**Hand-over note: visit to a robot rental firm**

The firm hires out small six-axis industrial robot arms by the week to machine shops and packers. It wants a new one for loading machines and moving parts. We expect to build 500 a year. It is a middle-priced product: it has to earn its keep over many hires, but nobody pays for show.

Needs:

- Payload 6 kg, gripper included, at 896 mm reach from the base axis to the wrist centre.
- Base sweep of at least 300°. The three main axes reach 200°/s, the three wrist axes 360°/s.
- Repeatability ±0.1 mm.
- Mass up to 70 kg, the limit of their lifting trolley.
- Their transport frame is 300 mm wide, 800 mm long and 1,100 mm high inside. The arm travels in it with upper arm upright, forearm level and plugs off.
- It bolts to their pedestals: four M10 on a 180 mm square, two 8 mm dowels at 62 mm either way from the middle of opposite sides of that square.
- Tool face to ISO 9409-1-40-4-M6. Near the elbow, users want eight signal lines (M12) and one 4 mm air line.
- It runs from their cabinets, which have 200 V servo drives and 24 V for brakes. With power off, the arm must stay where it is.
- Two shifts, 0 to 40 °C, dust and coolant mist, wiped down but never hosed.

Strangers strap it, bump it and program it badly. Torn cables are their commonest repair. The next is a full-speed crash at the end of the base's turn, after which they want to replace something cheap, not a main part.

We mill, turn, fold, weld, paint and assemble in house. Regular suppliers cover forging, casting of all kinds, extrusion, plastics and rubber moulding, gears, springs, plating, heat treatment, wiring and electronics.

---

## What 6 kg at full stretch asks of each joint

The tool face stands 95 mm beyond the wrist centre, so a load at its centre hangs 0.99 m from the shoulder. I estimate 13.1 kg for the upper arm with its drive, 7.2 for the elbow, 4.0 for the forearm and 2.5 for the wrist.

- Shoulder (J2), holding: 9.81 × (6 × 0.99 + 2.5 × 0.92 + 4.0 × 0.75 + 7.2 × 0.50 + 13.1 × 0.15) = 165 Nm.
- Elbow (J3), holding: 9.81 × (6 × 0.535 + 2.5 × 0.46 + 4.0 × 0.29 + 7.2 × 0.04) = 57 Nm.
- Wrist (J4 and J5), holding: 9.81 × (6 × 0.095 + 2.5 × 0.02) = 6 Nm.
- Base (J1): about 13 kg m² outstretched. At 230°/s (4.01 rad/s) that is ½ × 13 × 4.01² = 105 J. With some 10 J in the motor's rotor, a crash must absorb 115 J, and whatever the motor still pushes in.

## Where the shoulder stands and where the motors go

| Choice | Taken | Rejected, and why |
|---|---|---|
| J2 | directly over J1; links of 455 and 440 mm, with a 35 mm rise at the elbow | 100 mm ahead: J2 carries less, but reach back over the base falls from 896 to 696 mm |
| Motors | inside the links | J2's motor outside its cheek: 122 + 128 mm on one side and 136 on the other make 386 mm, against 300 allowed |
| Links | two-sided forks | one-sided: easier to build, but the side opposite each reducer is then no closed way for the cables |
| J1 motor | upright, 60 mm ahead of the axis, through spur gears | on the axis: it blocks the only protected way up for the cables |

Reach is 455 + √(440² + 35²) = 896 mm.

## Six drives

All motors are bought 200 V servos with spring-applied 24 V brakes and absolute encoders. Cycloidal reducers take the shocks at J1 and J2; light strain wave units serve from the elbow outward.

| Axis | Motor | Total ratio | Rated / peak, Nm | Holding need, Nm | Speed | Motor rpm |
|---|---|---|---|---|---|---|
| J1 | 750 W | 98.5 | 170 / 400 | none | 230°/s | 3,770 |
| J2 | 750 W | 107.7 | 200 / 450 | 165 | 230°/s | 4,130 |
| J3 | 400 W | 100 | 85 / 160 | 57 | 230°/s | 3,830 |
| J4 | 150 W | 80 | 13 / 38 | 6 | 430°/s | 5,730 |
| J5 | 100 W | 80 | 13 / 38 | 6 | 430°/s | 5,730 |
| J6 | 100 W | 50 | 7 / 23 | by offset | 640°/s | 5,330 |

J4 settles its own motor. The sealed hollow reducer takes 0.36 Nm to turn, and the rated 13 Nm takes 13/50 = 0.26 more. A 100 W motor gives 0.32 × 1.6 × 0.95 = 0.49 Nm through the belt, which is too little; 150 W gives 0.73. Grease drags more at 0 °C; I must add that to the sum before release.

The spur pair sits ahead of J1's reducer, so its play shrinks: 0.12 mm at the wheel's 43.75 mm radius becomes 0.12 / 43.75 / 36.57 × 991 = 0.07 mm at the tool.

## Forks cast in one piece that still go together

Each inner link slides between the cheeks and is caught from outside, by a reducer and its hub or mounting flange on one side and a hollow journal on the other. The reducer locates the link. The journal's bearing has 0.6 mm to float, so the two never fight.

J2's bearing sits in aluminium, which outgrows steel. From 20 to 65 °C a 150 mm seat opens by 9.5 × 10⁻⁶ × 150 × 45 = 0.064 mm, so it is bored 0.07 mm tight. The 0.006 mm left is less than the tolerances, so retaining compound holds the ring too.

## A base stop that spends one cheap piece

A steel peg on the shoulder meets a post on the connector box 1.2° past either end of ±170°. The post is soft S235, with a stem 13 mm wide and 15.9 thick. Taking 350 MPa as it yields and hardens, the stem bends at 15.9 × 13² / 4 × 350 = 235 Nm. The peg strikes 30 mm above its root, so the force is about 8 kN, and 115 J bends the stem by 115 / 235 = 0.49 rad, or 28°. If the drive pushes on at its peak 400 Nm, 125 mm from the axis, it takes up 400 × 30 / 125 = 96 of those 235 Nm, and the bend grows to about 115 / (235 − 96) = 0.83 rad, or 47°. The stem must be recalculated with that, and made stouter or the drive cut off sooner. I allow for a peak of 13 kN. The post's foot lies in a pocket, whose end sees 13,000 / (15.9 × 16) = 51 MPa. Post and polyurethane sleeve are renewed. The castings should stay, but the peg's seat, at an estimated 140 MPa where A356-T6 yields at about 165, is still to be tested.

## Pieces for 500 arms a year

Milled from solid, the upper arm alone needs a block of 230 × 174 × 608 mm, which weighs 66 kg. Five hollow shapes at this volume suit sand casting: cheap patterns, and cores for the cable ways.

| Pieces | Material | Process and what it asks |
|---|---|---|
| Base, shoulder, lower arm, elbow housing, forearm | aluminium A356, T6 | sand cast round a core, then milled; 1.5° draft, 2.5 mm on machined faces, general walls of 5 to 7 mm |
| J1 gear case, motor plates of J2, J3 and J6, pulleys | 6061-T6 | turned, so pilots share an axis |
| Wrist body, elbow cover, J4 motor bracket | 6061-T6 | milled |
| Drive hubs, journals, J1 cable tube | steel C45 | turned; the tube's seal track hardened and ground |
| J1 pinion and wheel | 16MnCr5 | hobbed, case hardened |
| Tool flange, stop peg | 42CrMo4 | turned |
| Stop post | S235 | laser cut, milled |
| Base plate, connector panel, J5 motor plate, brackets, clamps | steel DC01 | laser cut, some bent |
| Arm covers, wrist cap | 5052-H32 | laser cut |
| Shoulder covers, elbow caps, forearm covers | ABS | moulded; coloured through, so scratches show less |
| Cable liners, J4 sleeve | acetal | turned |
| Gaskets | nitrile under metal, foam under plastic | die cut |
| Junction board | FR4 | circuit board |

Reducers, bearings, timing belts, connectors and seals are bought too.

## Leads through the turning joints

The harness rises through a tube on J1, lined to 28 mm bore, and passes the hollow journals of J2, J3 and J5 and the hollow J4 reducer. Nothing runs outside. It is held on both sides of each joint that it crosses, so no plug is pulled. J1 has 340 mm of free length: 170° / 0.34 m = 500° a metre. J4 has 280 mm: 643° a metre. The cable is specified for 900.

The user's signal cable and air tube end on top of the elbow. Power, signals, air and earth enter at one rear panel.

## Building it and opening it again

1. Gears, reducer and motor go onto the J1 gear case, which is lowered into the base.
2. The shoulder is bolted on through its floor; stop and grease follow.
3. The lower arm enters its fork, then drive, hub and journal. The elbow enters with its reducers already fitted; J3's motor, hub and journal follow.
4. The harness is threaded and tied as far as the elbow before the forearm goes on; its last ties are in forearm and wrist.
5. Base plate, panel and covers close it. A 4 mm key in paired notches sets each axis's zero.

Covers open the cable ways. The encoder cells sit behind the rear panel.

The 5 mm gaps under the foot lead to the base plate's edge, where mist would creep in between bare faces. A nitrile gasket lies there, squeezed from 1.2 to 1 mm. Twelve screws press the plate on it, 181 × π / 12 = 47 mm apart; with six, the 1.5 mm sheet could bow between them and let go of the gasket. Toothed washers under their heads keep the plate earthed.

## Against the sales note

| Target | Verdict |
|---|---|
| 6 kg at 896 mm | met for holding, with the load's centre up to 110 mm beyond the tool face; J5 then nears its rated 13 Nm, and J2 holds 171 of 200 |
| 300° sweep | met, 340° |
| 200 and 360°/s | met for the seconds of a move, 230 and at least 430°/s |
| ±0.1 mm | to be tested |
| 70 kg | met on an estimate of 60 kg; to be weighed |
| Frame 300 × 800 × 1,100 mm | met: 272 over the shoulder covers, 726 from connector levers to tool face, 987 to the air union |
| Pedestal, tool face, user lines | met: four M10 on 180 mm square, 8 mm dowels 62 mm off the middle; four M6 on a 40 mm circle, 25 mm recess; 8-pole M12, 4 mm air |
| 200 V drives | met in voltage: 200 V motors, 24 V brakes; the firm must still say whether its drives read these encoders and give 15 A peaks |
| Holding with power off | to be tested at full load; a brake on every motor |
| Dust and mist, 0 to 40 °C, two shifts | to be tested; motor heat and the life of reducers and belts have to be calculated first |
| Crash at the end of the base's turn | open until the stem is recalculated with the motor pushing, then to be tested; meant to cost post and sleeve |
| Bad programs, torn cables | not met: J2 to J5 can run past the controller's limits and tear their leads |
| Straps and bumps | not shown: strap places must be fixed, and the ABS covers and elbow fittings checked for knocks |
| Middle price | not costed; due before release |

What I accept, except for the missing stops:

- To change J1's motor, the whole arm is lifted off the base.
- Leads pass through the J4 belt and must be drawn back to change it.
- Only J1 has a mechanical stop; the other axes end at the controller's limits. A wrongly set limit or a lost zero can let them run further, which may trap whoever is teaching the arm and tear its 200 V leads. J2 to J5, which the leads cross, must get fixed stops too; their strength has to be worked out, and J4 may lose some of its 180° either way.
- J4's motor works at 0.62 / 0.73 = 85% at rated torque. At top speed all six motors run above their rated 3,000 rpm, which they may do only for the seconds of a move.

I have yet to put the four stops into the model that follows, and I won't release it until they are in.

design.py (build123d, millimetres) builds the pieces and their assembly, and ends with product, the parts list, where each made piece names the folder of its shop programs. Its other words: bodies: what moves as one, the first standing still; joins: how the copies of a body hold; joints: a tree, each at 0 in the pose drawn; couples: gears, screws, belts and cables; cables: drawn only; order: each copy with the way it comes from, and how far; show: about six seconds of the product at work; stands: false if it is held, hung or bolted down; mounted: what a wall, door or bench holds; yearly: how many are made in a year; spec: the ratings, loads, sizes and flows of such a product; drives: what moves each axis; tools: tool points with their payload; unit: two parts of one bought reducer or screw. Part 1 of 5:

FILE: design.py
"""Six-axis industrial robot arm, 6 kg at 896 mm. Each link has its own frame: X forward, Y to the robot's left, Z up."""

import math
from collections import namedtuple
from functools import cache

from build123d import *


# ---------------------------------------------------------------- axes and pose
J2_HEIGHT, ARM_LENGTH, ELBOW_RISE, FOREARM_LENGTH, FLANGE_REACH = 415, 455, 35, 440, 95
TURN, LEAN, RISE, DROOP = 22, -17, 20, 27
DRAFT = math.tan(math.radians(1.5))  # flat sides of the castings lean in from the parting
STOCK = 2.5  # on the faces of castings that are machined
BREAK = 0.5  # lead-in on pilots, seats and shaft ends, and chamfer on the cut edges that a hand meets
PLAY, WIDE_PLAY = 0.02, 0.1  # a pilot is this much under its seat: in a turned or small one, and in the wide ones of the forks
TIGHT = {1: 0.02, 2: 0.07, 3: 0.06, 4: 0.02, 5: 0.02}  # each axis's aluminium housing is this much under its bearing; those of J2 and J3 (clearance C4) still grip at 65 C
FLOAT = 0.6  # a support bearing's inner ring floats on its journal (g6), as the reducer locates the link
GASKET, GASKET_SHEET = 1, 1.2  # nitrile under the metal covers, squeezed and free
FOAM, FOAM_SHEET = 1.7, 2.5  # closed-cell foam under the moulded covers, squeezed and free
LIMITER, LIMITER_FLANGE = (4.5, 5), (6.4, 0.5)  # the screws of the side covers seat on steel sleeves, which set the foam's squeeze
TOOTHED = {3: (3.2, 6, 0.4), 4: (4.3, 8, 0.5)}  # serrated washers DIN 6798 A, as pressed flat
SIDES = (1, -1)  # left, right
SHEET, PLATE, PANEL_THICK = 1.52, 3.04, 4.76  # stock thicknesses
PITCH = {3: 0.5, 4: 0.7, 5: 0.8, 6: 1, 8: 1.25, 12: 1, 16: 1.5}
CLEAR = {3: 3.4, 4: 4.5, 5: 5.5, 6: 6.6, 8: 9, 10: 11}
CAP_HEAD, BUTTON_HEAD = {3: 5.5, 4: 7, 5: 8.5, 6: 10, 8: 13}, {3: 5.7, 4: 7.6, 5: 9.5, 6: 10.5}
DOWEL_LONG = {3: 8, 4: 10, 6: 16}
DOWEL_ROOM = 0.5  # either way along a dowel's radial slot: the pilot centres the joint, and the dowel only clocks it
MARK_WIDE, MARK_DEEP, MARK_LONG = 4, 1.5, 10  # a notch on either side of each joint; a 4 mm key lies in both when the axis is at its zero


def polar(r, angle):
    return r * math.cos(math.radians(angle)), r * math.sin(math.radians(angle))


def ring(circle, count, first=0, at=(0, 0)):
    return [(at[0] + u, at[1] + v) for u, v in (polar(circle / 2, first + 360 * k / count) for k in range(count))]


def grid(across, high, at=(0, 0)):
    return [(at[0] + a * across / 2, at[1] + b * high / 2) for a in SIDES for b in SIDES]


# ---------------------------------------------------------------- bought drives
Bolts = namedtuple("Bolts", "circle count size first", defaults=[0])
Servo = namedtuple("Servo", "name frame corner flange bolts pilot shaft collar stator brake encoder end_screw grams reach")
# pilot, shaft, collar and encoder are (diameter, length); grams: stator, rotor, brake, encoder; reach: how far the plugs stand from the axis
# All are rated at 3000 rpm, and run up to 6000 rpm for the seconds that a move at top speed takes
SERVO_750 = Servo("AC servo motor 750 W 200 V 2.39 Nm 4.8 A, 24 V brake, 17-bit absolute encoder, shaft oil seal", 80, 104, 8, Bolts(90, 4, 6, 45), (70, 3), (16, 35), (20, 20), 64, 36, (44, 28), 5, (1500, 550, 650, 100), 33)
SERVO_400 = Servo("AC servo motor 400 W 200 V 1.27 Nm 2.8 A, 24 V brake, 17-bit absolute encoder, shaft oil seal", 60, 80, 7, Bolts(70, 4, 5, 45), (50, 3), (14, 25), (17, 5), 52, 28, (44, 22), 5, (800, 280, 400, 100), 36.5)
SERVO_100 = Servo("AC servo motor 100 W 200 V 0.32 Nm 1.1 A, 24 V brake, 17-bit absolute encoder, shaft oil seal", 40, 53, 5, Bolts(46, 2, 4, 45), (30, 2.5), (8, 22), (10, 3), 42, 24, (36, 19), 3, (290, 70, 170, 60), 27.5)
# J4's sealed hollow reducer takes 0.36 Nm to turn and 0.26 more for the rated 13 Nm; this motor gives 0.73 through the belt
SERVO_150 = SERVO_100._replace(name="AC servo motor 150 W 200 V 0.48 Nm 1.6 A, 24 V brake, 17-bit absolute encoder, shaft oil seal", stator=54, grams=(370, 95, 170, 60))
J2_SERVO, J5_SERVO = SERVO_750._replace(reach=46.5), SERVO_100._replace(shaft=(8, 25))  # the leads of J2 and J3 leave their plugs toward the shaft
KEY, KEY_RISE, FLAT = 5, 2, 0.5  # DIN 6885 key on the larger shafts; two flats, square to each other, on the 8 and 25 mm shafts

Reducer = namedtuple("Reducer", "name ratio flange bolts pilot nose output taps dowel disc centre cup grams")
# From the back of the flange: flange, pilot (behind it), nose and output are (diameter, length or height); dowel: diameter, radius, angle; cup: diameter, wall; grams: case, output, input
REDUCER_1 = Reducer("hollow cycloidal reducer size 27C, 36.57:1, 265 Nm", 36.57, (181, 18), Bolts(168, 12, 6, 15), (140, 18), (140, 32), (110, 40), Bolts(80, 8, 8, 22.5), (6, 48, 0), 20, 37, (118, 28), (3900, 4000, 600))
REDUCER_2 = Reducer("cycloidal reducer size 25N, 107.66:1, 245 Nm", 107.66, (133, 14), Bolts(123, 12, 5, 15), (113, 14), (113, 44), (94, 48), Bolts(66, 8, 8, 22.5), (6, 39, 0), 22, 20, (84, 26), (1750, 1980, 70))
REDUCER_3 = Reducer("strain wave reducer size 25, 100:1, 87 Nm, crossed roller output", 100, (107, 10), Bolts(96, 10, 5), (67, 5), (86, 30), (63, 34), Bolts(44, 8, 6, 22.5), (4, 26, 0), 16, 20, (61, 1), (850, 480, 170))
REDUCER_4 = Reducer("hollow strain wave reducer size 20, 50:1, 33 Nm, crossed roller output, hollow shaft sealed at both ends", 50, (90, 10), Bolts(81, 8, 4, 22.5), (70, 14), (72, 23), (62, 28), Bolts(40, 8, 5, 22.5), (4, 26, 0), 16, 21, (52, 1), (780, 400, 130))
REDUCER_5 = Reducer("strain wave reducer size 17, 50:1, 21 Nm, crossed roller output, 37 mm long and input cover with sealed shaft", 50, (79, 8), Bolts(71, 6, 4, 30), (62, 11), (62, 23), (44, 28.5),
                    Bolts(30, 8, 4, 22.5), (3, 18, 0), 16, 0, (42, 0.8), (460, 210, 70))
REDUCER_6 = Reducer("strain wave reducer size 14, 50:1, 7 Nm, crossed roller output", 50, (73, 7), Bolts(65, 6, 4, 30), (36, 4), (56, 29), (30, 33), Bolts(17, 6, 3, 30), (3, 12, 0), 13, 7, (31, 0.8), (360, 110, 50))
J2_BOSS, J2_PLATE_BOLTS, J2_PLATE_TAP = (70, 5), Bolts(100, 4, 5), 13
BEARING_1, BEARING_2, BEARING_3, BEARING_4, BEARING_5 = (35, 47, 7), (120, 150, 16), (90, 115, 13), (20, 27, 4), (40, 52, 7)  # 6807, 6824, 6818, 6704, 6808
CORD, GROOVE = 2, (1.6, 2.7)  # O-ring cord; its groove's depth (20% squeeze) and width
HUB_SEAL, TOOL_SEAL, WAY_SEAL, PLUG_SEAL = 26, 12, 12, (6.2, 10, 1)  # outside of the O-rings on the reducers' outputs; copper ring under a grease plug
GREASE_WAYS, WAY_D = {REDUCER_1: (-48, 0), REDUCER_2: (0, 39)}, 5  # old grease and air leave the cycloidal reducers through their outputs, at the top
GREASE_HOLES = {REDUCER_1: (84, 12), REDUCER_3: (44, 8)}

# ---------------------------------------------------------------- base
BASE_R, BASE_TOP, BASE_WALL, BARREL_FOOT = 114, 232, 7, 10
FOOT, FOOT_HIGH, FOOT_BOLTS, FOOT_DOWELS = 206, 26, 180, [(62, 90), (-62, -90)]
FOOT_SEAT = 22  # takes the washer ISO 7089 M10
FOOT_RELIEF = (104, 5)  # each side is relieved between the four corner pads
BOX_BACK, BOX_MIDDLE, BOX_BLEND = -146, 121, 6
BOX_ROWS = [(-60, 105, 73, 44), (-112, 105, 73, 44), (-134, 100, 68, 41), (BOX_BACK - 10, 89, 57, 35)]  # x, half height, half width, corner
PANEL, PANEL_RIM = (114, 178, 35), 11
PANEL_SCREWS = [*grid(103, 100), *grid(103, 0)[::2], *grid(86, 150)[::2], *grid(44, 167)[1::2]]
# Heavy-duty housings of sizes 10B and 6B; their levers swing away from each other
Housing = namedtuple("Housing", "at lever flange body screws hole")
POWER, SIGNAL = Housing((0, -49), -1, (93, 43), (73, 43), (83, 32), (65, 35)), Housing((0, -1), 1, (80, 43), (60, 43), (70, 32), (52, 35))
USER_SOCKET, AIR_UNION, EARTH = (-30, 60), (30, 60), (-40, 28)
SOCKET_D, UNION_D, SOCKET_NUT, UNION_NUT = 16, 12, (19, 3), (14, 4)  # threads; lock nuts across flats and high
CELL, CELL_AT, CELL_CLAMP_V = (17, 50), 46, 41
PAD, PAD_SQUEEZED = (34, 12, 4), 2.7  # foam under the clamp of the cells and the straps of the harness
CLAMP_PAD, CLAMP_GAP = (34, 12, 8), 2.5  # the J2 clamp's pads stand closer than the thinnest lead is thick, so each lead is gripped however the bundle settles
BASE_FLOOR, FLOOR_HOLE, FLOOR_RECESS, FLOOR_BOLTS = 14, 170, (192, 6), Bolts(181, 12, 4, 30)
BOARD, BOARD_AT, BOARD_HOLES, BOARD_RISE = (64, 80, 1.6), (-20, 0), (55, 71), 8
BOARD_PLUGS = {"encoders": [(14 * a, 12.5 * b) for a, b in ((1, 1), (-1, -1), (-1, 1), (0, -1), (1, -1), (0, 1))], "trunk": (0, -30), "cells": [(-9, 31), (9, 31)]}
LEDGE, LEDGE_THICK, LEDGE_IN, LEDGE_GAP = 190, 12, 181, 45
BASE_MOUTH = 208  # above the ledge the wall is thicker: it carries the joint seal, and leads metal round from the risers
MOTOR_WAY = (213.5, 84)  # diameter and width of the way in front, through which the J1 motor is lowered in
GEAR_CASE, GEAR_CASE_LOW, GEAR_CASE_TOP, GEAR_CASE_BOLTS = 204, 137, 200, Bolts(193, 16, 6, 11.25)
CASE_FLOOR, MOTOR_TAP, CASE_PIN = 17, 11, (6, (0, GEAR_CASE_BOLTS.circle / 2))  # the motor's holes end in the floor of the grease bath
INLET_Z, CASE_FLAT = 162, 87.5  # J1's grease inlet, behind a plug in the left side of the base
INLET_SEAT = (14, 3)  # its screw plug is sunk, so that it passes the ledge when the gear case is lifted out
PLUG_D, PLUG_HEAD, PLUG_LONG = 14, (18, 1.5), 5  # rubber blanking plugs
MODULE, PINION_TEETH, WHEEL_TEETH, BACKLASH = 1.25, 26, 70, 0.06
J1_OFFSET = MODULE * (PINION_TEETH + WHEEL_TEETH) / 2
PINION_WIDE, WHEEL_WIDE, WHEEL_LOW, WHEEL_BORE, WHEEL_BOLTS = 15.5, 12, 159, 42, Bolts(51, 6, 4)
TUBE_D, TUBE_BORE, TUBE_FLANGE, TUBE_LOW = 36, 31, (46, 2), 133
TUBE_LEAD, TUBE_TRACK = (32, 4), 21  # a cone of 20 degrees opens the lip seal (DIN 3760); seal and bearing run on the ground track above it
LIP_SEAL, SEAL_GAP = (35, 47, 7), 0.5
JOINT_SEAL, JOINT_SEAL_SEAT = (210, 222, 8.4), 6  # its lip wipes the shoulder's underside
# The peg meets the post's buffer 1.2 degrees past either end of J1's range. The post is the piece that gives: a crash at full speed, reach and load (115 J) bends its soft stem
# by 28 degrees, over 13 mm at 7 to 13 kN. Its wide foot lies in a pocket on the connector box, whose ends take that force, and two screws take the moment, with 8 kN
STOP_X, STOP_FLOOR, STOP_THICK, STOP_PLAY = -132, 200, 15.88, 0.15
STOP_FOOT, STOP_STEM, STOP_SCREWS = (84, 16), (13, 56, 4), 64  # foot: length, height; stem: width, height, root radius; distance of the screws
BUFFER_WALL, BUFFER_HIGH, BUFFER_GRIP = 3, 22, 0.3
STOP_LUG, STOP_BOSS = (104, 195, 226, 14), (-141, 20, 186)  # lug: width, underside, top, corner; under each screw: back, width, underside
TIE_Z, TIE_BAND, BUNDLE = 75, (4.8, 1.2), (20, 14)  # the harness is tied fast well under the J1 tube, and twists from there to the shoulder
RELIEF_BACK, RELIEF_FOOT, RELIEF_ARM, RELIEF_SCREWS = (-80, -48), 22, 18, [(-72, -21), (-56, -21)]
# Under the gear case, a screw for the incoming earth and one for the lead to each link
BASE_EARTH, LINK_EARTHS = (-64, 19), {link: (x, 60) for link, x in (("elbow", -42), ("forearm", -20), ("shoulder", -2), ("lower arm", 10))}

# ---------------------------------------------------------------- shoulder
SHOULDER_LOW, CHEEK_R, CHEEK_IN, CHEEK_FLOOR, CHEEK_OUT, SHOULDER_WALL = 234, 90, 74, 87, 122, 7
BOWL = [(116, 250), (129, 274), (143, 310), (153, 360), (157, J2_HEIGHT)]  # radius, height
FLARE_TOP, SADDLE_EDGE = 325, 4
SADDLE = [(0, 280, 45), (125, 261, 72)]  # x, height and corner radius of the fork's floor
CHEEK_EGG, CHEEK_RIM, CHEEK_COVER = ((0, 0, 89), (0, -62, 74)), 8, (12.5, 11, 3)  # cover: height, edge radius, wall
CHEEK_SCREWS = [(circle, angle) for circle, angles in zip(CHEEK_EGG, ((20, 90, 160), (200, 270, 340))) for angle in angles]
CHEEK_BORE, CHEEK_FLANGE, CHEEK_BOLTS = 136, (160, 8), Bolts(148, 8, 6, 22.5)
SHOULDER_EARTH, CHEEK_PIN = (74, 225), (6, (CHEEK_BOLTS.circle / 2, 0))  # radius and angle on the J2 journal; the dowel of the J2 hub
J1_FACE = GEAR_CASE_TOP + REDUCER_1.output[1]
SHOULDER_SEAT, CABLE_HOLE = J1_FACE + 12, 36
PLUG_BOSS = (25, 3)  # under the four plugs whose seats cut into the rising sides of the fork's floor
PEG_Z, PEG_X, PEG = 246, 113, (18, 24)
PEG_SUNK, PEG_RIB = 32, (40, 58)  # the peg sits in a rib of this width, which runs back to the hub

# ---------------------------------------------------------------- lower arm
ARM_ROWS = [(0, 74.5, 87, 5), (20, 74.5, 84.7, 5), (40, 74.5, 77.5, 6), (60, 74, 68, 8), (85, 72.5, 62, 12), (120, 72.5, 60, 16), (180, 82, 60, 20),
            (245, 91.5, 60.5, 21), (310, 101, 62, 21), (375, 110.5, 64, 18), (420, 114, 65.5, 13), (ARM_LENGTH, 115, 66, 9)]  # z, half width, half depth, corner
ARM_WALL, HUB_HALF, HUB_FACE, HUB_SEAT, HUB_RING = 6, 72, 184, 61, 13
PRONG_IN, PRONG_FLOOR, PRONG_OUT, PRONG_RIM, CROTCH_EDGE = 66, 77, 112, 7, 5
CROTCH = [(0, 241, 345), (36, 208, 339), (72, 142, 333)]  # x, foot of the slot, start of its straight sides
PRONG_POCKET, PRONG_BORE, PRONG_FLANGE, PRONG_SCREW = 111, 92, (110, 5), {1: 4, -1: 5}
CAP_D, CAP_COVER, CAP_POSTS = 117, (8, 4, 3), ring(96, 3, 90)
CAP_SEAT, PRONG_PIN = (118, FOAM), (4, polar(50.5, 15))  # seat of the cap's foam ring; the dowel of the J3 hub
PRONG_SPOTS = [polar(50.5, 30 * k) for k in range(12) if k % 4 != 3]
ARM_COVER, ARM_COVER_AT, ARM_COVER_Y, ARM_COVER_TILT, ARM_COVER_RIM = (70, 236, 18), 259, 89.5, 8.3, 11
ARM_COVER_SCREWS = [*grid(59, 202), *grid(59, 0)[::2]]
ARM_FRAME, ARM_BOSS = 4, (8, 6.5)  # under a cover's seat: the frame, which is little thicker than the wall that feeds it, and the boss of each screw
ARM_PAD, ARM_PAD_DEEP, ARM_TIE, ARM_EARTH = (38, 18), 20, (4, 60), (-14.5, 60)  # behind the left cover, for the harness's tie and the earth screw; it runs on to the front wall, where a riser feeds it

# ---------------------------------------------------------------- elbow
ELBOW_R, ELBOW_HALF, NOSE_END, ELBOW_TOP, ELBOW_WALL = 68, 64, 133, 90, 5
NOSE_ROWS = [(-37, 0, 84, 44, 18), (-25, -10, 87, 56, 18), (-8, -25, 88.5, 61, 18), (20, -52, 89, 62, 18), (46, -52, 89, 61.5, 18), (70, -37, 89, 61, 20), (92, -25, 89, 58, 35),
             (114, -20, 89, 55, 49), (NOSE_END + STOCK, -19, 89, 54, 52)]  # x, bottom, top, half width, corner
HATCH_X, HATCH, HATCH_HIGH, HATCH_ROOF = 25, (134, 108, 16), 10, 3
HATCH_WAY, HATCH_DEEP, NOSE_ROOM_BACK = (122, 90, 7), 42, -30  # the J4 motor is lowered through it with its pulley on
HATCH_SCREWS = [*grid(90, 98), *grid(0, 98)[:2]]
HATCH_SOCKET, HATCH_UNION = (-19, -9), (-44, -9)
J3_SEAT, J3_WALL, J3_PLATE, J3_SPIGOT = 16, 10, 22, (82, 6)
# J3's grease goes in under the elbow and through the motor plate, passes teeth and wave generator, and leaves the cup through the middle of the hub
J3_INLET, J3_INLET_FLAT, J3_PLATE_BORE = 11.5, 52.5, 26  # from the motor's face; from the axis
J4_SEAT, J4_WALL, J4_MOTOR = 110, 12, (62, 20, 68.6)  # motor, pulley and belt lie under the hatch
EAR, EAR_EDGE, SLIDE_Z, SLIDE_THICK, SLIDE_END = (18, 74), -16, 80, 12, -44  # the J4 bracket slides in a channel of this ear
BRACKET_PLATE, BRACKET_BACK, BRACKET_SLOTS, BRACKET_TRAVEL = 6, 38, [(45, -26), (61, -26)], 3
ELBOW_EARTH = (25, -28)
SLEEVE_D, SLEEVE_BORE, SLEEVE_FLANGE, SLEEVE_BACK = 20, 17, (32, 2), 73

# ---------------------------------------------------------------- belts, HTD 3M
BELT_PITCH, BELT_WIDE, BELT_THICK, PITCH_LINE = 3, 6, 1.3, 0.38
SMALL_TEETH, LARGE_TEETH = 25, 40
GAP_DEEP, GAP_R, GAP_FLANK, TOOTH_R = 1.28, 0.91, 15, 0.3  # the pulley groove H3M of ISO 13050
PULLEY_HUB, PULLEY_RIM, PULLEY_FACE, RIM_SEAT, RIM_PRESS = 6, 1, 7, 16, 0.04
PULLEY_AT, PULLEY_GAP = {4: 7, 5: 12.5}, 0.5  # from each motor's flange to its pulley; from the J5 reducer to its own
J5_CENTRES = 101

# ---------------------------------------------------------------- forearm and wrist
ROOT, FORK_IN, FORK_FLOOR, FORK_OUT, FORK_DEEP, FOREARM_WALL = 134.5, 39.5, 47, 54, 68, 5
FOREARM_ROWS = [(ROOT - STOCK, 53.5, 53.5, 51.5), (172, 53.5, 53, 49), (208, 57, 51.5, 28), (234, 57.5, 50, 12), (262, 57.5, 49.5, 6), (FOREARM_LENGTH, 57.5, 48.5, 6)]  # x, half width, half height, corner
FOREARM_EGG, FOREARM_RIM, FOREARM_COVER = ((0, 0, 47), (-182, 0, 47)), 7, (23, 16, 2.5)  # from the J5 axis
FOREARM_SCREWS, FOREARM_INSET = [((x, 0, 47), angle) for x in (-18, -98, -178) for angle in (90, 270)], 4
J4_FACE = J4_SEAT + REDUCER_4.output[1]
ROOT_SEAT, ROOT_HOLE, ROOT_FACE, FOREARM_WINDOW = J4_FACE + 9, 29, (50, 4), (-190, -77, 24)
PORT_D, PORT_HEAD, PORT_X = 52, (58, 2), FOREARM_LENGTH - FORK_DEEP + 1  # the driver reaches the root's screws through this port
FOREARM_TIE, FOREARM_BUNDLE, TIE_SCREWS, FOREARM_EARTH = 262, 9, [(256.5, -31.5), (267.5, -31.5)], (305, 33)  # under the right cover
J5_PLATE, J5_PLATE_SLOTS = (46, 74), grid(22, 61)
WRIST_R, WRIST_HALF, WRIST_FRONT, WRIST_TAIL, TAIL_HALF, WRIST_BLEND = 45, 38, 40, -50.5, 26, 10
WRIST_ROOM, WRIST_WEB, PLUG_WAY, TAIL_SCREWS = 21.5, 12, (28.5, 13), grid(64, 40)
J6_PLATE, J6_SPIGOT = 12, (56, 4)
J6_SEAT = WRIST_FRONT - J6_SPIGOT[1] + J6_PLATE
TOOL_D, TOOL_RECESS, TOOL_BOLTS, TOOL_PINS = 50, (25, 6), Bolts(40, 4, 6, 45), Bolts(40, 2, 6, 90)  # ISO 9409-1-40-4-M6

# Saddle clamps: distance of the screws, width and height inside, width of the strip
CELL_CLAMP = (56, 2 * CELL[0] + 1, CELL[0] + PAD_SQUEEZED, 14)
J2_CLAMP = (2 * polar(CHEEK_BOLTS.circle / 2, 67.5)[0], CLAMP_PAD[0] + 0.5, 2 * CLAMP_PAD[2] + CLAMP_GAP, CLAMP_PAD[1])
LINER_WALL, LINER_PRESS, LINER_FLANGE = 1.5, 0.08, 2  # acetal bushes keep the harness off the steel of the J1 tube and the journals
BEAD_HIGH, BEAD_LEAD, BEAD_LAND, BEAD_OUT = 0.4, 1.4, 0.5, 2  # a journal's liner snaps behind the journal's inner end, since cold acetal shrinks out of its fit
TIE_MOUNT, EARTH_D = (24, 16, 8), 3


# ================================================================ features
def level(z, way=1, x=0, y=0):
    """A face that looks up (1) or down (-1)."""
    return Plane((x, y, z), x_dir=(1, 0, 0), z_dir=(0, 0, way))


def flank(side, y, x=0, z=0, way=1):
    """A face y out on that side, which looks outward (1) or inward (-1); its second axis points up."""
    return Plane((x, side * y, z), x_dir=(-side * way, 0, 0), z_dir=(0, side * way, 0))


def front(x, way=1, y=0, z=0):
    """A face that looks forward (1) or back (-1); its second axis points up."""
    return Plane((x, y, z), x_dir=(0, way, 0), z_dir=(way, 0, 0))


def outline(corners):
    """A flat face through corners (u, v) or (u, v, radius)."""
    with BuildSketch() as sketch:
        Polygon(*[c[:2] for c in corners], align=None)
        for u, v, r in [c for c in corners if len(c) > 2 and c[2]]:
            fillet(sketch.vertices().sort_by_distance((u, v, 0))[0], r)
    face = sketch.face()
    return face if face.normal_at().Z > 0 else -face


def oblong(u0, u1, v0, v1, r=0):
    return outline([(u0, v0, r), (u1, v0, r), (u1, v1, r), (u0, v1, r)])


def slab(across, high, r=0, inset=0, at=(0, 0)):
    u, v = across / 2 - inset, high / 2 - inset
    return oblong(at[0] - u, at[0] + u, at[1] - v, at[1] + v, max(r - inset, 0))


def slot(a, b, wide):
    return egg((*a, wide / 2), (*b, wide / 2))


def spots(bolts, at=(0, 0)):
    return ring(bolts.circle, bolts.count, bolts.first, at)


def egg(first, second, inset=0):
    """The flat face round two circles (u, v, radius)."""
    (u0, v0, r0), (u1, v1, r1) = first, second
    along, spread = math.degrees(math.atan2(v1 - v0, u1 - u0)), math.degrees(math.acos((r0 - r1) / math.hypot(u1 - u0, v1 - v0)))
    a, b = ([Vector(u, v) + Vector(polar(r - inset, t)) for t in turns] for u, v, r, turns in
            ((*first, (along + spread, along + 180, along - spread)), (*second, (along - spread, along, along + spread))))
    return Face(Wire([Edge.make_three_point_arc(*a), Edge.make_line(a[2], b[0]), Edge.make_three_point_arc(*b), Edge.make_line(b[2], a[0])]))


def disc(d, u=0, v=0):
    return Face(Wire.make_circle(d / 2, Plane((u, v, 0))))


def prism(face, plane, start, end, mode=Mode.ADD, taper=0):
    """Extrudes a flat face from start to end above the plane."""
    extrude(plane.offset(start) * face, abs(end - start), dir=plane.z_dir * math.copysign(1, end - start), taper=taper, mode=mode)


def spun(corners, plane=Plane.XY, mode=Mode.ADD):
    """Revolves a half section (radius, height) about the plane's normal."""
    revolve(plane.location * (Plane.XZ * outline(corners)), Axis(plane.origin, plane.z_dir), mode=mode)


def drafted(half, deep, r, v=0, slope=DRAFT):
    """A section that is widest on the parting (u = 0) and leans in toward both mould halves, with round corners."""
    lean = half - deep * slope
    return outline([(0, v - half), (deep, v - lean, r), (deep, v + lean, r), (0, v + half), (-deep, v + lean, r), (-deep, v - lean, r)])


def even(rows, step):
    """Rows at even steps, on curves that pass through the given ones and never overshoot them."""
    rates = [[(v - u) / (b[0] - a[0]) for u, v in zip(a, b)] for a, b in zip(rows, rows[1:])]
    flat = [1] + [0] * (len(rows[0]) - 1)
    slopes = [flat, *([2 * p * q / (p + q) if p * q > 0 else 0 for p, q in zip(a, b)] for a, b in zip(rates, rates[1:])), flat]
    count, out = round((rows[-1][0] - rows[0][0]) / step), []
    for i in range(count + 1):
        s = rows[0][0] + (rows[-1][0] - rows[0][0]) * i / count
        k = max(j for j in range(len(rows) - 1) if rows[j][0] <= s + 1e-9)
        h = rows[k + 1][0] - rows[k][0]
        t = (s - rows[k][0]) / h
        out.append([(1 + 2 * t) * (1 - t) ** 2 * a + t * (1 - t) ** 2 * h * p + t * t * (3 - 2 * t) * b + t * t * (t - 1) * h * q
                    for a, b, p, q in zip(rows[k], rows[k + 1], slopes[k], slopes[k + 1])])
    return out


def lofted(sections):
    return Solid.make_loft([s.outer_wire() for s in sections])


def round_ended(sections, ends):
    """A loft whose ends (section, parting plane, axis) are closed by half a turn of that section about a joint's axis."""
    parts = [lofted(sections), *(Solid.revolve(s.split(parting).face(), 180, axis) for s, parting, axis in ends)]
    inner = lambda face: any(all(abs((v.center() - s.center()).dot(s.normal_at())) < 1e-4 for v in face.vertices()) and face.geom_type == GeomType.PLANE for s, *_ in ends)
    return Solid(Shell([face for part in parts for face in part.faces() if not inner(face)])).fix()


def seam(part, first, second):
    """The edges of a part along which two sets of the shapes that made it meet."""
    lies = lambda shapes, at: any(shell.distance_to(at) < 0.01 for shape in shapes for shell in shape.shells())
    return [edge for edge in part.edges() if all(lies(shapes, edge @ t) for shapes in (first, second) for t in (0.3, 0.7))]


def roof(plane, half, height, along="u"):
    """All that lies beyond a drafted face: it stands height above the plane at the parting and falls away along the pull."""
    corners = [(0, height), (half, height - half * DRAFT), (half, height + 80), (-half, height + 80), (-half, height - half * DRAFT)]
    across = plane.x_dir if along == "u" else plane.y_dir
    prism(outline(corners), Plane(plane.origin, x_dir=across, z_dir=across.cross(plane.z_dir)), -700, 700, Mode.SUBTRACT)


def rod(d, plane, start, end, mode=Mode.ADD, at=(0, 0)):
    prism(disc(d, *at), plane, start, end, mode)


def stepped(outside, inside=(), start=0, lead=BREAK):
    """The half section of a turned piece from its steps (diameter, length), or (diameter, length, end diameter) for a cone; outer edges are chamfered."""
    def run(steps):
        corners, z = [], start
        for d, length, *cone in steps:
            corners += [corner for corner in (Vector(d / 2, z), Vector((cone or [d])[0] / 2, z + length)) if corner not in corners[-1:]]
            z += length
        return corners
    corners = run(outside) + run(inside or [(0, sum(step[1] for step in outside))])[::-1]
    section = []
    for before, corner, after in zip(corners[-1:] + corners, corners, corners[1:] + corners[:1]):
        a, b = corner - before, after - corner
        c = min(lead, 0.35 * a.length, 0.35 * b.length)
        section += [corner - a.normalized() * c, corner + b.normalized() * c] if a.cross(b).Z > 0 and corner.X > 0 and c > 0.2 else [corner]
    return [(round(p.X, 4), round(p.Y, 4)) for p in section]


# What is machined is listed piece by piece; each cut lies under a plane that looks out of the piece.
Skim = namedtuple("Skim", "plane")  # a faced surface
Seat = namedtuple("Seat", "plane d depth cored lead at", defaults=[0, BREAK, (0, 0)])  # a round seat, opened from the cored size
Bore = namedtuple("Bore", Seat._fields, defaults=[0, BREAK, (0, 0)])  # a seat of H7, finished with the boring head
Pocket = namedtuple("Pocket", "plane face depth above", defaults=[0])
Profile = namedtuple("Profile", "plane face depth")  # all outside the face is cut away
Break = namedtuple("Break", "plane face mouth", defaults=[False])  # a chamfer along this outline: the edge of a faced surface, or the mouth of a pocket
Holes = namedtuple("Holes", "plane spots d depth kind above", defaults=["through", 0])  # through, sink, tap, tap through, ream, ream through
Undercut = namedtuple("Undercut", "plane d depth hole")  # the back of a wall, faced through its hole
POINT = math.tan(math.radians(20))  # of a 140 degree drill


def hole_section(d, depth, kind, above):
    r = d / 2
    if kind in ("tap", "ream"):
        core, deeper = ((d - PITCH[d]) / 2, depth + 2.5 * PITCH[d]) if kind == "tap" else (r - 0.1, depth + 1)
        return [(0, above + 0.1), (r, above + 0.1), (r, -depth), (core, -depth), (core, -deeper), (0, -deeper - core * POINT)]
    end = depth + 0.1 * (kind != "sink")
    return [(0, above + 0.1), (r, above + 0.1), (r, -end), (0, -end)]


def edge_break(cut):
    """The ring that a chamfer takes off round an outline."""
    inner, outer = (cut.face.outer_wire().offset_2d(by, Kind.INTERSECTION) for by in (-2 * BREAK, 2 * BREAK))
    with BuildPart() as waste:
        prism(Face(outer), cut.plane, BREAK, -3 * BREAK)
        add(Solid.make_loft([cut.plane.offset(BREAK) * inner, cut.plane.offset(-3 * BREAK) * outer], True), mode=Mode.SUBTRACT)
    return waste.part


def machined(cuts):
    for cut in cuts:
        if isinstance(cut, Skim):
            prism(slab(1500, 1500), cut.plane, 0, 40, Mode.SUBTRACT)
        elif isinstance(cut, (Seat, Bore)):
            r, mouth = cut.d / 2, cut.plane.shift_origin(cut.plane.from_local_coords(cut.at))
            lead = [(r + cut.lead, 0), (r, -cut.lead)] if cut.lead else []
            spun([(0, 3), (r + cut.lead, 3), *lead, (r, -cut.depth), (0, -cut.depth)] if not cut.lead else [(0, 0), *lead, (r, -cut.depth), (0, -cut.depth)], mouth, Mode.SUBTRACT)
        elif isinstance(cut, Pocket):
            prism(cut.face, cut.plane, cut.above, -cut.depth, Mode.SUBTRACT)
        elif isinstance(cut, Undercut):
            rod(cut.d, cut.plane, 0, -cut.depth, Mode.SUBTRACT)
        elif isinstance(cut, Break) and cut.mouth:
            prism(cut.face, cut.plane, -BREAK, 3 * BREAK, Mode.SUBTRACT, -45)
        elif isinstance(cut, Break):
            add(edge_break(cut), mode=Mode.SUBTRACT)
        elif isinstance(cut, Profile):
            prism(Face(slab(600, 600).outer_wire(), [cut.face.outer_wire()]), cut.plane, 0, -cut.depth, Mode.SUBTRACT)
        else:
            tool = Solid.revolve(Plane.XZ * outline(hole_section(cut.d, cut.depth, cut.kind, cut.above)), 360, Axis.Z)
            add([cut.plane.location * Pos(*spot) * tool for spot in cut.spots], mode=Mode.SUBTRACT)


def clearance(plane, bolts, depth, at=(0, 0)):
    return Holes(plane, spots(bolts, at), CLEAR[bolts.size], depth)


def tapped(plane, bolts, depth, kind="tap", at=(0, 0)):
    return Holes(plane, spots(bolts, at), bolts.size, depth, kind)


def doweled(plane, reducer, depth, kind="ream", turn=1):
    """The hole for the dowel in a reducer's output; turn is -1 where the plane's first axis runs against the reducer's."""
    d, r, angle = reducer.dowel
    return Holes(plane, [polar(turn * r, angle)], d, depth, kind)


def dowel_slot(plane, reducer, depth, turn=1):
    """The radial slot for that dowel, close on its flanks only."""
    d, r, angle = reducer.dowel
    return Pocket(plane, slot(polar(turn * (r - DOWEL_ROOM), angle), polar(turn * (r + DOWEL_ROOM), angle), d + PLAY), depth)


def dowel_sunk(d):
    return DOWEL_LONG[d] / 2 + 1


def pinned(plane, size, through=0):
    """The hole that a dowel (diameter, place) is pressed half-way into, or the one through the flange that it clocks."""
    d, spot = size
    return Holes(plane, [spot], d, through or DOWEL_LONG[d] / 2, "ream through" if through else "ream")


def zero_mark(plane, edge, angle):
    """A notch in a face, which runs in from the joint's edge at that angle."""
    ends = [tuple(Vector(edge) + Vector(polar(along, angle)))[:2] for along in (-MARK_WIDE / 2, MARK_LONG)]
    return Pocket(plane, slot(*ends, MARK_WIDE), MARK_DEEP, 2.5)


def rim_mark(plane, r, angle):
    """The same notch in a round rim, cut from the joint's face."""
    return Pocket(plane, slot(polar(r - MARK_DEEP + MARK_WIDE / 2, angle), polar(r + MARK_WIDE, angle), MARK_WIDE), MARK_LONG)


# ================================================================ outer shapes of the castings, with their machining stock
def connector_box(wall=0):
    return [front(x) * drafted(h - wall, w - wall, r - wall, BOX_MIDDLE) for x, h, w, r in even(BOX_ROWS[::-1], 8)]


def foot_outline():
    return drafted(FOOT / 2 + 1, FOOT / 2, 13).rotate(Axis.Z, 90)


def stop_lug():
    wide, _, top, corner = STOP_LUG
    edge, low = top - wide / 2 * DRAFT, STOP_BOSS[2]
    return outline([(-wide / 2, low), (wide / 2, low), (wide / 2, edge, corner), (0, top), (-wide / 2, edge, corner)])


def panel_seat():
    """The faced back of the connector box and of the lug on it."""
    _, h, w, r = next(row for row in even(BOX_ROWS[::-1], 2) if round(row[0]) == BOX_BACK)
    with BuildSketch() as sketch:
        add([drafted(h, w, r, BOX_MIDDLE), stop_lug()])
    return sketch.face()


@cache
def base_skin():
    with BuildPart() as foot:
        prism(foot_outline(), Plane.XY, -10, FOOT_HIGH + 5)
        roof(level(0), FOOT, FOOT_HIGH + 4, "v")
    with BuildPart() as skin:
        spun([(0, BARREL_FOOT - 6), (BASE_R - 16, BARREL_FOOT - 6), (BASE_R, BARREL_FOOT + 2, 2), (BASE_R, BASE_TOP - 30, 100), (BASE_R + 2, BASE_TOP - 10, 60),
              (BASE_R + 2, BASE_TOP + 10), (0, BASE_TOP + 10)])
        drum, box = skin.part, lofted(connector_box())
        add(box)
        fillet(seam(skin.part, [drum], [box]), BOX_BLEND)
        add(foot.part)
        prism(stop_lug(), front(0), BOX_BACK - 8, 24 - BASE_R)
        roof(level(BASE_TOP), BASE_R + 10, STOCK + BASE_R * DRAFT, "v")
        roof(level(0, -1), BASE_R + 10, STOCK + FOOT / 2 * DRAFT, "v")
        roof(front(BOX_BACK, -1), BASE_R, STOCK + PANEL[0] / 2 * DRAFT)
    return skin.part


def saddle(grown=0):
    """The gap of the shoulder's fork."""
    halves = [[front(way * x) * outline([(-(w := CHEEK_IN + x * DRAFT + grown), z - grown, r + grown), (w, z - grown, r + grown), (w, 560), (-w, 560)])
               for x, z, r in SADDLE] for way in SIDES]
    return [Solid.make_loft([s.outer_wire() for s in half], True) for half in halves]


def bowl(inset=0):
    with BuildSketch(Plane.XZ) as half:
        with BuildLine():
            wall = Spline([(r - inset, z) for r, z in BOWL], tangents=[(0.35, 1), (0, 1)])
            Polyline(wall @ 1, ((wall @ 1).X, 540), (0, 540), (0, SHOULDER_LOW - 12), ((wall @ 0).X, SHOULDER_LOW - 12), wall @ 0)
        make_face()
    return Solid.revolve(half.sketch.face(), 360, Axis.Z)


def fork_body(wall=0):
    """The shoulder before its faces are cut: the cheeks' outline, within the bowl, less the saddle."""
    ring_r, ring_top = BOWL[0]
    with BuildPart() as body:
        with BuildSketch(Plane.XZ):
            with BuildLine():
                CenterArc((0, J2_HEIGHT), CHEEK_R - wall, 0, 90)
                Line((CHEEK_R - wall, J2_HEIGHT), (CHEEK_R - wall, FLARE_TOP - wall / 2))
                flare = TangentArc((CHEEK_R - wall, FLARE_TOP - wall / 2), (ring_r + 8 - wall, ring_top - 8 - wall / 2), tangent=(0, -1))
                Polyline(flare @ 1, (ring_r + 8 - wall, SHOULDER_LOW - 11), (0, SHOULDER_LOW - 11))
                mirror(about=Plane.YZ)
            make_face()
        extrude(amount=170, both=True)
        add(bowl(wall * 1.1), mode=Mode.INTERSECT)
        block, gap = body.part, saddle(wall)
        add(gap, mode=Mode.SUBTRACT)
        if not wall:
            fillet(seam(body.part, [block], gap), SADDLE_EDGE)
    return body.part


@cache
def shoulder_skin():
    with BuildPart() as skin:
        add(fork_body())
        for side in SIDES:
            roof(flank(side, CHEEK_OUT), 130, STOCK + CHEEK_R * DRAFT)
        roof(level(SHOULDER_LOW, -1), 130, STOCK + BOWL[0][0] * DRAFT)
    return skin.part


def arm_body(wall=0):
    """Hub, neck and head of the lower arm before its fork is slotted."""
    rows = [(z, w - wall, d - wall, max(r - wall, 4)) for z, w, d, r in [*even(ARM_ROWS, 4)[:3], *even(ARM_ROWS, 17)[1:]]]
    sections = [level(z) * drafted(w, d, r) for z, w, d, r in rows]
    return round_ended(sections, [(sections[0], Plane.YZ, Axis.Y), (sections[-1], Plane.YZ, Axis((0, 0, ARM_LENGTH), (0, -1, 0)))])


def crotch(grown=0):
    """The slot of the lower arm's fork, which flares toward front and back."""
    def section(x, foot, straight):
        w, top = PRONG_IN + abs(x) * DRAFT + grown, ARM_LENGTH + 90
        low, bulge = foot - grown * (1.3 + abs(x) / 22) - (straight - foot) * 0.24, 1 - abs(x) / 220
        bend = Edge.make_bezier((-w, straight), (-w, straight - (straight - foot) * 0.55), (-w * bulge, low), (w * bulge, low), (w, straight - (straight - foot) * 0.55), (w, straight))
        return front(x) * Wire([bend, *Wire.make_polygon([(w, straight), (w, top), (-w, top), (-w, straight)], close=False).edges()])
    return [Solid.make_loft([section(way * x, foot, straight) for x, foot, straight in CROTCH]) for way in SIDES]


@cache
def arm_skin():
    body, gap = arm_body(), crotch()
    with BuildPart() as skin:
        add(body)
        add(gap, mode=Mode.SUBTRACT)
        fillet(seam(skin.part, [body], gap), CROTCH_EDGE)
    return skin.part


def nose(wall=0):
    return [front(x) * drafted((z1 - z0) / 2 - wall, w - wall, r - wall, (z0 + z1) / 2) for x, z0, z1, w, r in even(NOSE_ROWS, 9)]


def barrel(r, half, edge):
    spun([(0, -half), (r, -half, edge), (r + half * DRAFT, 0), (r, half, edge), (0, half)], flank(1, 0))


@cache
def elbow_skin():
    with BuildPart() as skin:
        barrel(ELBOW_R, ELBOW_HALF + STOCK, 4)
        add(lofted(nose()))
        prism(drafted(HATCH[0] / 2 + 2, HATCH[1] / 2 + 0.5, HATCH[2]).rotate(Axis.Z, 90), level(0, x=HATCH_X), ELBOW_RISE + 5, ELBOW_TOP + 8)
        roof(level(ELBOW_TOP), 90, STOCK + HATCH[1] / 2 * DRAFT, "v")
        roof(front(NOSE_END), 90, STOCK - 0.1)
    return skin.part


def forearm_sections(rows, wall=0):
    return [Plane((x, 0, 0), x_dir=(0, 0, 1), z_dir=(1, 0, 0)) * drafted(w - wall, h - wall, max(r - wall, 4)) for x, w, h, r in rows]


def wrist_gap(grown=0):
    """The gap of the forearm's fork; its floor falls away above and below, so that the wrist can swing."""
    def section(z):
        w, floor = FORK_IN + abs(z) * DRAFT + grown, FOREARM_LENGTH - FORK_DEEP - grown - 14 * (abs(z) / 50) ** 2 - abs(z) * DRAFT
        return level(z) * outline([(floor, -w, 5), (FOREARM_LENGTH + 70, -w), (FOREARM_LENGTH + 70, w), (floor, w, 5)]).outer_wire()
    return [Solid.make_loft([section(way * z) for z in (0, 28, 56)]) for way in SIDES]


@cache
def forearm_skin():
    sections = forearm_sections(even(FOREARM_ROWS, 12))
    with BuildPart() as skin:
        add(round_ended(sections, [(sections[-1], Plane.XY, Axis((FOREARM_LENGTH, 0, 0), (0, 1, 0)))]))
        add(wrist_gap(), mode=Mode.SUBTRACT)
        rod(PORT_HEAD[0] + 2, front(PORT_X), 0, -12)
        roof(front(ROOT, -1), 90, STOCK - 0.1, "v")
    return skin.part


# ================================================================ castings: the cored room, what is machined, the piece
PANEL_FACE = front(BOX_BACK, -1, z=BOX_MIDDLE)
CASE_SPOTS = [(u, v) for u, v in spots(GEAR_CASE_BOLTS) if abs(v) > LEDGE_GAP]
STOP_SPOTS = grid(0, STOP_SCREWS, (STOP_X, 0))[:2]


def stop_sole(play=0):
    """The round-ended outline of the stop post's foot, along its first axis."""
    r = STOP_THICK / 2 + STOP_PLAY
    return slot((r - STOP_FOOT[0] / 2, 0), (STOP_FOOT[0] / 2 - r, 0), 2 * (r + play))


@cache
def base_room():
    inside = BASE_R - BASE_WALL
    with BuildPart() as ledge:
        spun([(LEDGE_IN / 2, LEDGE - LEDGE_THICK), (inside - 4, LEDGE - LEDGE_THICK), (inside + 3, LEDGE - LEDGE_THICK - 7), (inside + 3, LEDGE + 11), (GEAR_CASE / 2 - STOCK, LEDGE + 5),
              (GEAR_CASE / 2 - STOCK, LEDGE + STOCK), (LEDGE_IN / 2, LEDGE + STOCK)])
        prism(slab(300, 2 * LEDGE_GAP), Plane.XY, 0, BASE_TOP, Mode.SUBTRACT)
    with BuildPart() as lug:
        (wide, under, _, _), (back, boss, low) = STOP_LUG, STOP_BOSS
        prism(oblong(BOX_BACK - 10, 0, -wide / 2, wide / 2), Plane.XY, under, BASE_TOP)
        for _, y in STOP_SPOTS:
            prism(oblong(back, STOP_X + boss / 2, y - boss / 2, y + boss / 2, 8), Plane.XY, low, under)
        rod(2 * inside + 0.5, Plane.XY, low, BASE_TOP, Mode.SUBTRACT)
    with BuildPart() as motor_way:
        rod(MOTOR_WAY[0], Plane.XY, LEDGE - LEDGE_THICK - 5, BASE_TOP + 8)
        prism(oblong(0, BASE_R, -MOTOR_WAY[1] / 2, MOTOR_WAY[1] / 2), Plane.XY, 0, BASE_TOP + 10, Mode.INTERSECT)
    with BuildPart() as room:
        add(lofted(connector_box(BASE_WALL)))
        prism(slab(300, 500), front(BOX_BACK), -20, 11, Mode.SUBTRACT)
        spun([(0, -8), (FLOOR_HOLE / 2, -8), (FLOOR_HOLE / 2, BASE_FLOOR), (inside, BASE_FLOOR, 8), (inside, LEDGE - LEDGE_THICK), (BASE_MOUTH / 2, LEDGE), (BASE_MOUTH / 2, BASE_TOP + 8), (0, BASE_TOP + 8)])
        add(motor_way.part)
        prism(slab(*PANEL, PANEL_RIM), PANEL_FACE, 8, -14)
        add(ledge.part, mode=Mode.SUBTRACT)
        add(lug.part, mode=Mode.SUBTRACT)
    return room.part


FOOT_SPOTS = grid(FOOT_BOLTS, FOOT_BOLTS)
FOOT_HOLES, FOOT_SEATS = Holes(level(FOOT_HIGH + 3), FOOT_SPOTS, CLEAR[10], FOOT_HIGH + 7), Holes(level(FOOT_HIGH - 2), FOOT_SPOTS, FOOT_SEAT, 0, "sink", 6)
FOOT_RELIEFS = [slab(56, FOOT_RELIEF[0], 10, at=(FOOT / 2 - 5, 0)).rotate(Axis.Z, angle) for angle in range(0, 360, 90)]
INLET_FACE = flank(1, BASE_R - 1, z=INLET_Z)
POST_SEAT = [Pocket(level(STOP_LUG[2], x=STOP_X), stop_sole(STOP_PLAY).rotate(Axis.Z, 90), STOP_LUG[2] - STOP_FLOOR, 1), Holes(level(STOP_FLOOR), STOP_SPOTS, 8, STOP_FLOOR - STOP_BOSS[2], "tap through"),
             Break(level(STOP_LUG[2] - 1.2, x=STOP_X), stop_sole(STOP_PLAY).rotate(Axis.Z, 90), True)]

BASE_CUTS = [
    Skim(level(0, -1)),
    Break(level(0, -1), foot_outline()),
    Seat(level(0, -1), *FLOOR_RECESS, FLOOR_HOLE),
    *[cut for relief in FOOT_RELIEFS for cut in (Pocket(level(0, -1), relief, FOOT_RELIEF[1]), Break(level(0, -1), relief, True))],
    tapped(level(FLOOR_RECESS[1], -1), FLOOR_BOLTS, BASE_FLOOR - FLOOR_RECESS[1] + 1, "tap through"),
    Holes(level(0, -1), FOOT_DOWELS, 8, 9, "ream"),
    Skim(level(BASE_TOP)),
    Break(level(BASE_TOP), disc(2 * (BASE_R + 2))),
    Seat(level(LEDGE + 7), GEAR_CASE, 7, LEDGE_IN, 0),
    Holes(level(LEDGE), CASE_SPOTS, GEAR_CASE_BOLTS.size, LEDGE_THICK + 1, "tap through"),
    pinned(level(LEDGE), CASE_PIN),
    Seat(level(BASE_TOP), JOINT_SEAL[1], JOINT_SEAL_SEAT, BASE_MOUTH),
    Holes(INLET_FACE, [(0, 0)], PLUG_HEAD[0] + 1, 0, "sink", 2),
    Holes(INLET_FACE, [(0, 0)], PLUG_D, BASE_WALL + 1),
    zero_mark(flank(1, BASE_R + 2), (0, BASE_TOP), -90),
    Skim(PANEL_FACE),
    Break(front(BOX_BACK, -1), panel_seat()),
    Holes(PANEL_FACE, PANEL_SCREWS, 4, 7.5, "tap")]


def make_base():
    with BuildPart() as base:
        add(base_skin())
        add(base_room(), mode=Mode.SUBTRACT)
        machined([FOOT_HOLES, *BASE_CUTS, FOOT_SEATS, *POST_SEAT])
    return base.part


def on_rim(screws, inset):
    return [(u + polar(r - inset, angle)[0], v + polar(r - inset, angle)[1]) for (u, v, r), angle in screws]


CHEEK_SPOTS = on_rim(CHEEK_SCREWS, CHEEK_RIM / 2)
# J1 is turned to bring the last of these holes over each screw of the gear case; the arm then lifts off the base in one piece, with its J1 motor
J1_OUTLET, FLOOR_SPOTS = GREASE_WAYS[REDUCER_1], [*spots(REDUCER_1.taps), (-GEAR_CASE_BOLTS.circle / 2, 0)]


def floor_seat(spot, d=PLUG_HEAD[0] + 1):
    """A spot face in the sloping floor of the fork."""
    (_, middle, _), (far, low, _) = SADDLE
    return level(round(middle + (low - middle) * (abs(spot[0]) + d / 2) / far - 0.8, 1), 1, *spot)


def cheek(side, y=CHEEK_OUT):
    return flank(side, y, z=J2_HEIGHT)


@cache
def shoulder_room():
    with BuildPart() as room:
        add(fork_body(SHOULDER_WALL))
        prism(slab(200, 2 * (CHEEK_OUT - 8)), level(0), SHOULDER_LOW + 8, J2_HEIGHT - 30, Mode.INTERSECT)
        spun([(0, SHOULDER_LOW), (66, SHOULDER_LOW), (66, SHOULDER_LOW + 6), (54, SHOULDER_SEAT + 2), (0, SHOULDER_SEAT + 2)], mode=Mode.SUBTRACT)
        prism(slab(PEG_RIB[0], 80), front(0, z=PEG_Z), PEG_RIB[1], PEG_X, Mode.SUBTRACT)
        rod(PLUG_D + 3, Plane.XY, SHOULDER_SEAT, FLARE_TOP, Mode.SUBTRACT, J1_OUTLET)
        for spot in [(u, v) for u, v in FLOOR_SPOTS if abs(v) > abs(u)]:
            rod(PLUG_BOSS[0], floor_seat(spot), -PLUG_BOSS[1], SHOULDER_WALL, Mode.SUBTRACT)
        for side in SIDES:
            prism(egg(*CHEEK_EGG, CHEEK_RIM), cheek(side), 8, -10)
            rod(2 * (CHEEK_R - CHEEK_RIM - 1.5), cheek(side), -9, CHEEK_FLOOR - CHEEK_OUT)
            rod(2 * CHEEK_R - 4, cheek(side, CHEEK_FLOOR), STOCK, -20, Mode.SUBTRACT)
            rod(CHEEK_BORE - 2 * STOCK, cheek(side, CHEEK_FLOOR), 5, -20)
            for spot in CHEEK_SPOTS[3:]:
                rod(11, cheek(side), -1, -15, Mode.SUBTRACT, spot)
        spun(stepped([(REDUCER_1.output[0] - 2 * STOCK, 12 - STOCK + J1_FACE - SHOULDER_LOW), (CABLE_HOLE, 22)], start=SHOULDER_LOW - 12, lead=0))
    return room.part


PEG_FACE, OUTLET_FACE = front(PEG_X, z=PEG_Z), floor_seat(J1_OUTLET, PLUG_D)
OUTLET_CUTS = [Holes(OUTLET_FACE, [(0, 0)], 6, 9, "tap")]
SHOULDER_CUTS = [
    Skim(level(SHOULDER_LOW, -1)),
    Break(level(SHOULDER_LOW, -1), disc(2 * BOWL[0][0])),
    Seat(level(SHOULDER_LOW, -1), REDUCER_1.output[0], J1_FACE - SHOULDER_LOW, CABLE_HOLE - 1),
    Seat(level(J1_FACE, -1), TUBE_FLANGE[0] + 0.1, TUBE_FLANGE[1] + GROOVE[0], CABLE_HOLE - 1),
    clearance(level(J1_FACE, -1), REDUCER_1.taps, SHOULDER_SEAT - J1_FACE + 3),
    dowel_slot(level(J1_FACE, -1), REDUCER_1, 8),
    Holes(level(J1_FACE, -1), [J1_OUTLET], WAY_SEAL, GROOVE[0], "sink"),
    Holes(level(J1_FACE, -1), [J1_OUTLET], WAY_D, OUTLET_FACE.origin.Z - J1_FACE + 3),
    Holes(level(SHOULDER_LOW, -1), FLOOR_SPOTS[-1:], PLUG_D, floor_seat(FLOOR_SPOTS[-1]).origin.Z - SHOULDER_LOW + 4),
    *[Holes(floor_seat(spot), [(0, 0)], PLUG_HEAD[0] + 1, 0, "sink", 9) for spot in FLOOR_SPOTS],
    Holes(level(SHOULDER_SEAT), spots(REDUCER_1.taps), PLUG_D, 0, "sink", 26),
    Holes(OUTLET_FACE, [(0, 0)], PLUG_D, 0, "sink", 5),
    Holes(PEG_FACE, [(0, 0)], PEG[0] + 2, 0, "sink", 4),
    Bore(PEG_FACE, PEG[0], PEG_SUNK, lead=0),
    Holes(PEG_FACE.offset(-PEG_SUNK), [(0, 0)], 8, 16.5, "tap"),
    zero_mark(flank(1, BOWL[0][0]), (0, SHOULDER_LOW), 90),
    zero_mark(level(J2_HEIGHT + CHEEK_R), (0, CHEEK_IN + 2), 90),
    *[cut for side in SIDES for cut in (
        Skim(cheek(side)),
        Break(cheek(side), slot((0, 0), (0, FLARE_TOP - J2_HEIGHT), 2 * CHEEK_R)),
        Seat(cheek(side), CHEEK_FLANGE[0] + 1, CHEEK_OUT - CHEEK_FLOOR, CHEEK_BORE - 2 * STOCK, 0),
        Seat(cheek(side, CHEEK_FLOOR), CHEEK_BORE, CHEEK_FLOOR - CHEEK_IN + 1, CHEEK_BORE - 2 * STOCK),
        tapped(cheek(side, CHEEK_FLOOR), CHEEK_BOLTS, CHEEK_FLOOR - CHEEK_IN, "tap through"),
        Holes(cheek(side), CHEEK_SPOTS, 3, 6, "tap"))],
    pinned(cheek(-1, CHEEK_FLOOR), CHEEK_PIN)]


def make_shoulder():
    with BuildPart() as shoulder:
        add(shoulder_skin())
        add(shoulder_room(), mode=Mode.SUBTRACT)
        machined(SHOULDER_CUTS + OUTLET_CUTS)
    return shoulder.part


def prong(side, y=PRONG_OUT):
    return flank(side, y, z=ARM_LENGTH)


def arm_window(side):
    """The slanted seat of a cover on the lower arm."""
    y, z = polar(1, -ARM_COVER_TILT)
    return Plane((0, side * ARM_COVER_Y, ARM_COVER_AT), x_dir=(-side, 0, 0), z_dir=(0, side * y, z))


HUB_BEARING = HUB_HALF - BEARING_2[2] - 1
ARM_PAD_FACE = arm_window(1).offset(-ARM_PAD_DEEP)


@cache
def arm_room():
    with BuildPart() as room:
        add(arm_body(ARM_WALL))
        add(crotch(ARM_WALL), mode=Mode.SUBTRACT)
        rod(180, flank(-1, HUB_SEAT), -HUB_RING, 20, Mode.SUBTRACT)
        rod(180, flank(1, HUB_BEARING), -ARM_WALL, 30, Mode.SUBTRACT)
        spun(stepped([(REDUCER_2.pilot[0] - 2 * STOCK, HUB_RING + 3 + STOCK), (REDUCER_2.flange[0] + 1 - 2 * STOCK, 15)], start=-HUB_RING - 3, lead=0), flank(-1, HUB_SEAT))
        rod(BEARING_2[1] - 8, flank(1, HUB_BEARING), -ARM_WALL - 3, 23)
        for side in SIDES:
            rod(128, prong(side, PRONG_FLOOR), STOCK, -20, Mode.SUBTRACT)
            rod(128, prong(side), -PRONG_RIM, 10, Mode.SUBTRACT)
            rod(PRONG_BORE - 2 * STOCK, prong(side, PRONG_FLOOR), 5, -15)
            rod(PRONG_POCKET - 2 * STOCK, prong(side), -PRONG_RIM - 2, 6)
            prism(slab(*ARM_COVER, -3), arm_window(side), -ARM_FRAME, 2, Mode.SUBTRACT)
            for spot in ARM_COVER_SCREWS:
                rod(ARM_BOSS[0], arm_window(side), -ARM_BOSS[1], 0, Mode.SUBTRACT, spot)
            prism(slab(*ARM_COVER, ARM_COVER_RIM), arm_window(side), -9, 7)
        prism(oblong(-ARM_ROWS[-1][2], ARM_PAD[0] / 2, ARM_TIE[1] - ARM_PAD[1] / 2, ARM_TIE[1] + ARM_PAD[1] / 2, 4), ARM_PAD_FACE, 2, -15, Mode.SUBTRACT)
    return room.part


ARM_CUTS = [
    *[Seat(flank(side, HUB_HALF + 3), HUB_FACE, 3, REDUCER_2.flange[0] - 5, 0) for side in SIDES],
    Seat(flank(-1, HUB_HALF), REDUCER_2.flange[0] + 1, HUB_HALF - HUB_SEAT, REDUCER_2.pilot[0] - 2 * STOCK),
    Seat(flank(-1, HUB_SEAT), REDUCER_2.pilot[0], HUB_RING + 1, REDUCER_2.pilot[0] - 2 * STOCK),
    tapped(flank(-1, HUB_SEAT), REDUCER_2.bolts, HUB_RING + 1, "tap through"),
    Seat(flank(1, HUB_HALF), BEARING_2[1] - TIGHT[2], HUB_HALF - HUB_BEARING, BEARING_2[1] - 8),
    *[cut for side in SIDES for cut in (
        Seat(prong(side, PRONG_OUT + 4), CAP_D + 13, 4, PRONG_POCKET - 2 * STOCK, 0),
        Seat(prong(side), PRONG_POCKET, PRONG_OUT - PRONG_FLOOR, PRONG_BORE - 2 * STOCK, 0),
        Seat(prong(side), *CAP_SEAT, PRONG_POCKET, 0),
        Bore(prong(side, PRONG_FLOOR), PRONG_BORE, PRONG_FLOOR - PRONG_IN + 1, PRONG_BORE - 2 * STOCK),
        Holes(prong(side, PRONG_FLOOR), PRONG_SPOTS, PRONG_SCREW[side], PRONG_FLOOR - PRONG_IN, "tap through"),
        Pocket(arm_window(side), slab(*ARM_COVER, -0.3), 0, 5),
        Holes(arm_window(side), ARM_COVER_SCREWS, 4, 8, "tap through"))],
    pinned(prong(-1, PRONG_FLOOR), PRONG_PIN),
    Pocket(ARM_PAD_FACE, slab(*ARM_PAD, 4, -3, (0, ARM_TIE[1])), 0, 3),
    Holes(ARM_PAD_FACE, [ARM_TIE, ARM_EARTH], 4, 8, "tap"),
    zero_mark(flank(1, HUB_HALF), (0, CHEEK_R), 90),
    zero_mark(front(-ARM_ROWS[-1][2], -1, z=ARM_LENGTH), (-PRONG_IN - 3, 0), 180)]


def make_lower_arm():
    with BuildPart() as arm:
        add(arm_skin())
        add(arm_room(), mode=Mode.SUBTRACT)
        machined(ARM_CUTS)
    return arm.part


HATCH_FACE = level(ELBOW_TOP, x=HATCH_X)
ELBOW_BEARING = ELBOW_HALF - BEARING_3[2] - 1
J3_MOTOR_Y = J3_SEAT - J3_SPIGOT[1]
J3_ACCESS = level(-ELBOW_R, -1, y=-J3_MOTOR_Y - J3_INLET)
J3_CLEAR, J4_CLEAR = REDUCER_3.flange[0] + 2, REDUCER_4.flange[0] + 2


def nose_face(x, way=1):
    return front(x, way, z=ELBOW_RISE)


def slide(inset=0):
    """The channel that guides the J4 bracket's foot."""
    return oblong(BRACKET_BACK - 0.1 + inset, J4_MOTOR[0] + BRACKET_PLATE + 0.1 - inset, SLIDE_END + inset, EAR_EDGE + 8, 5)
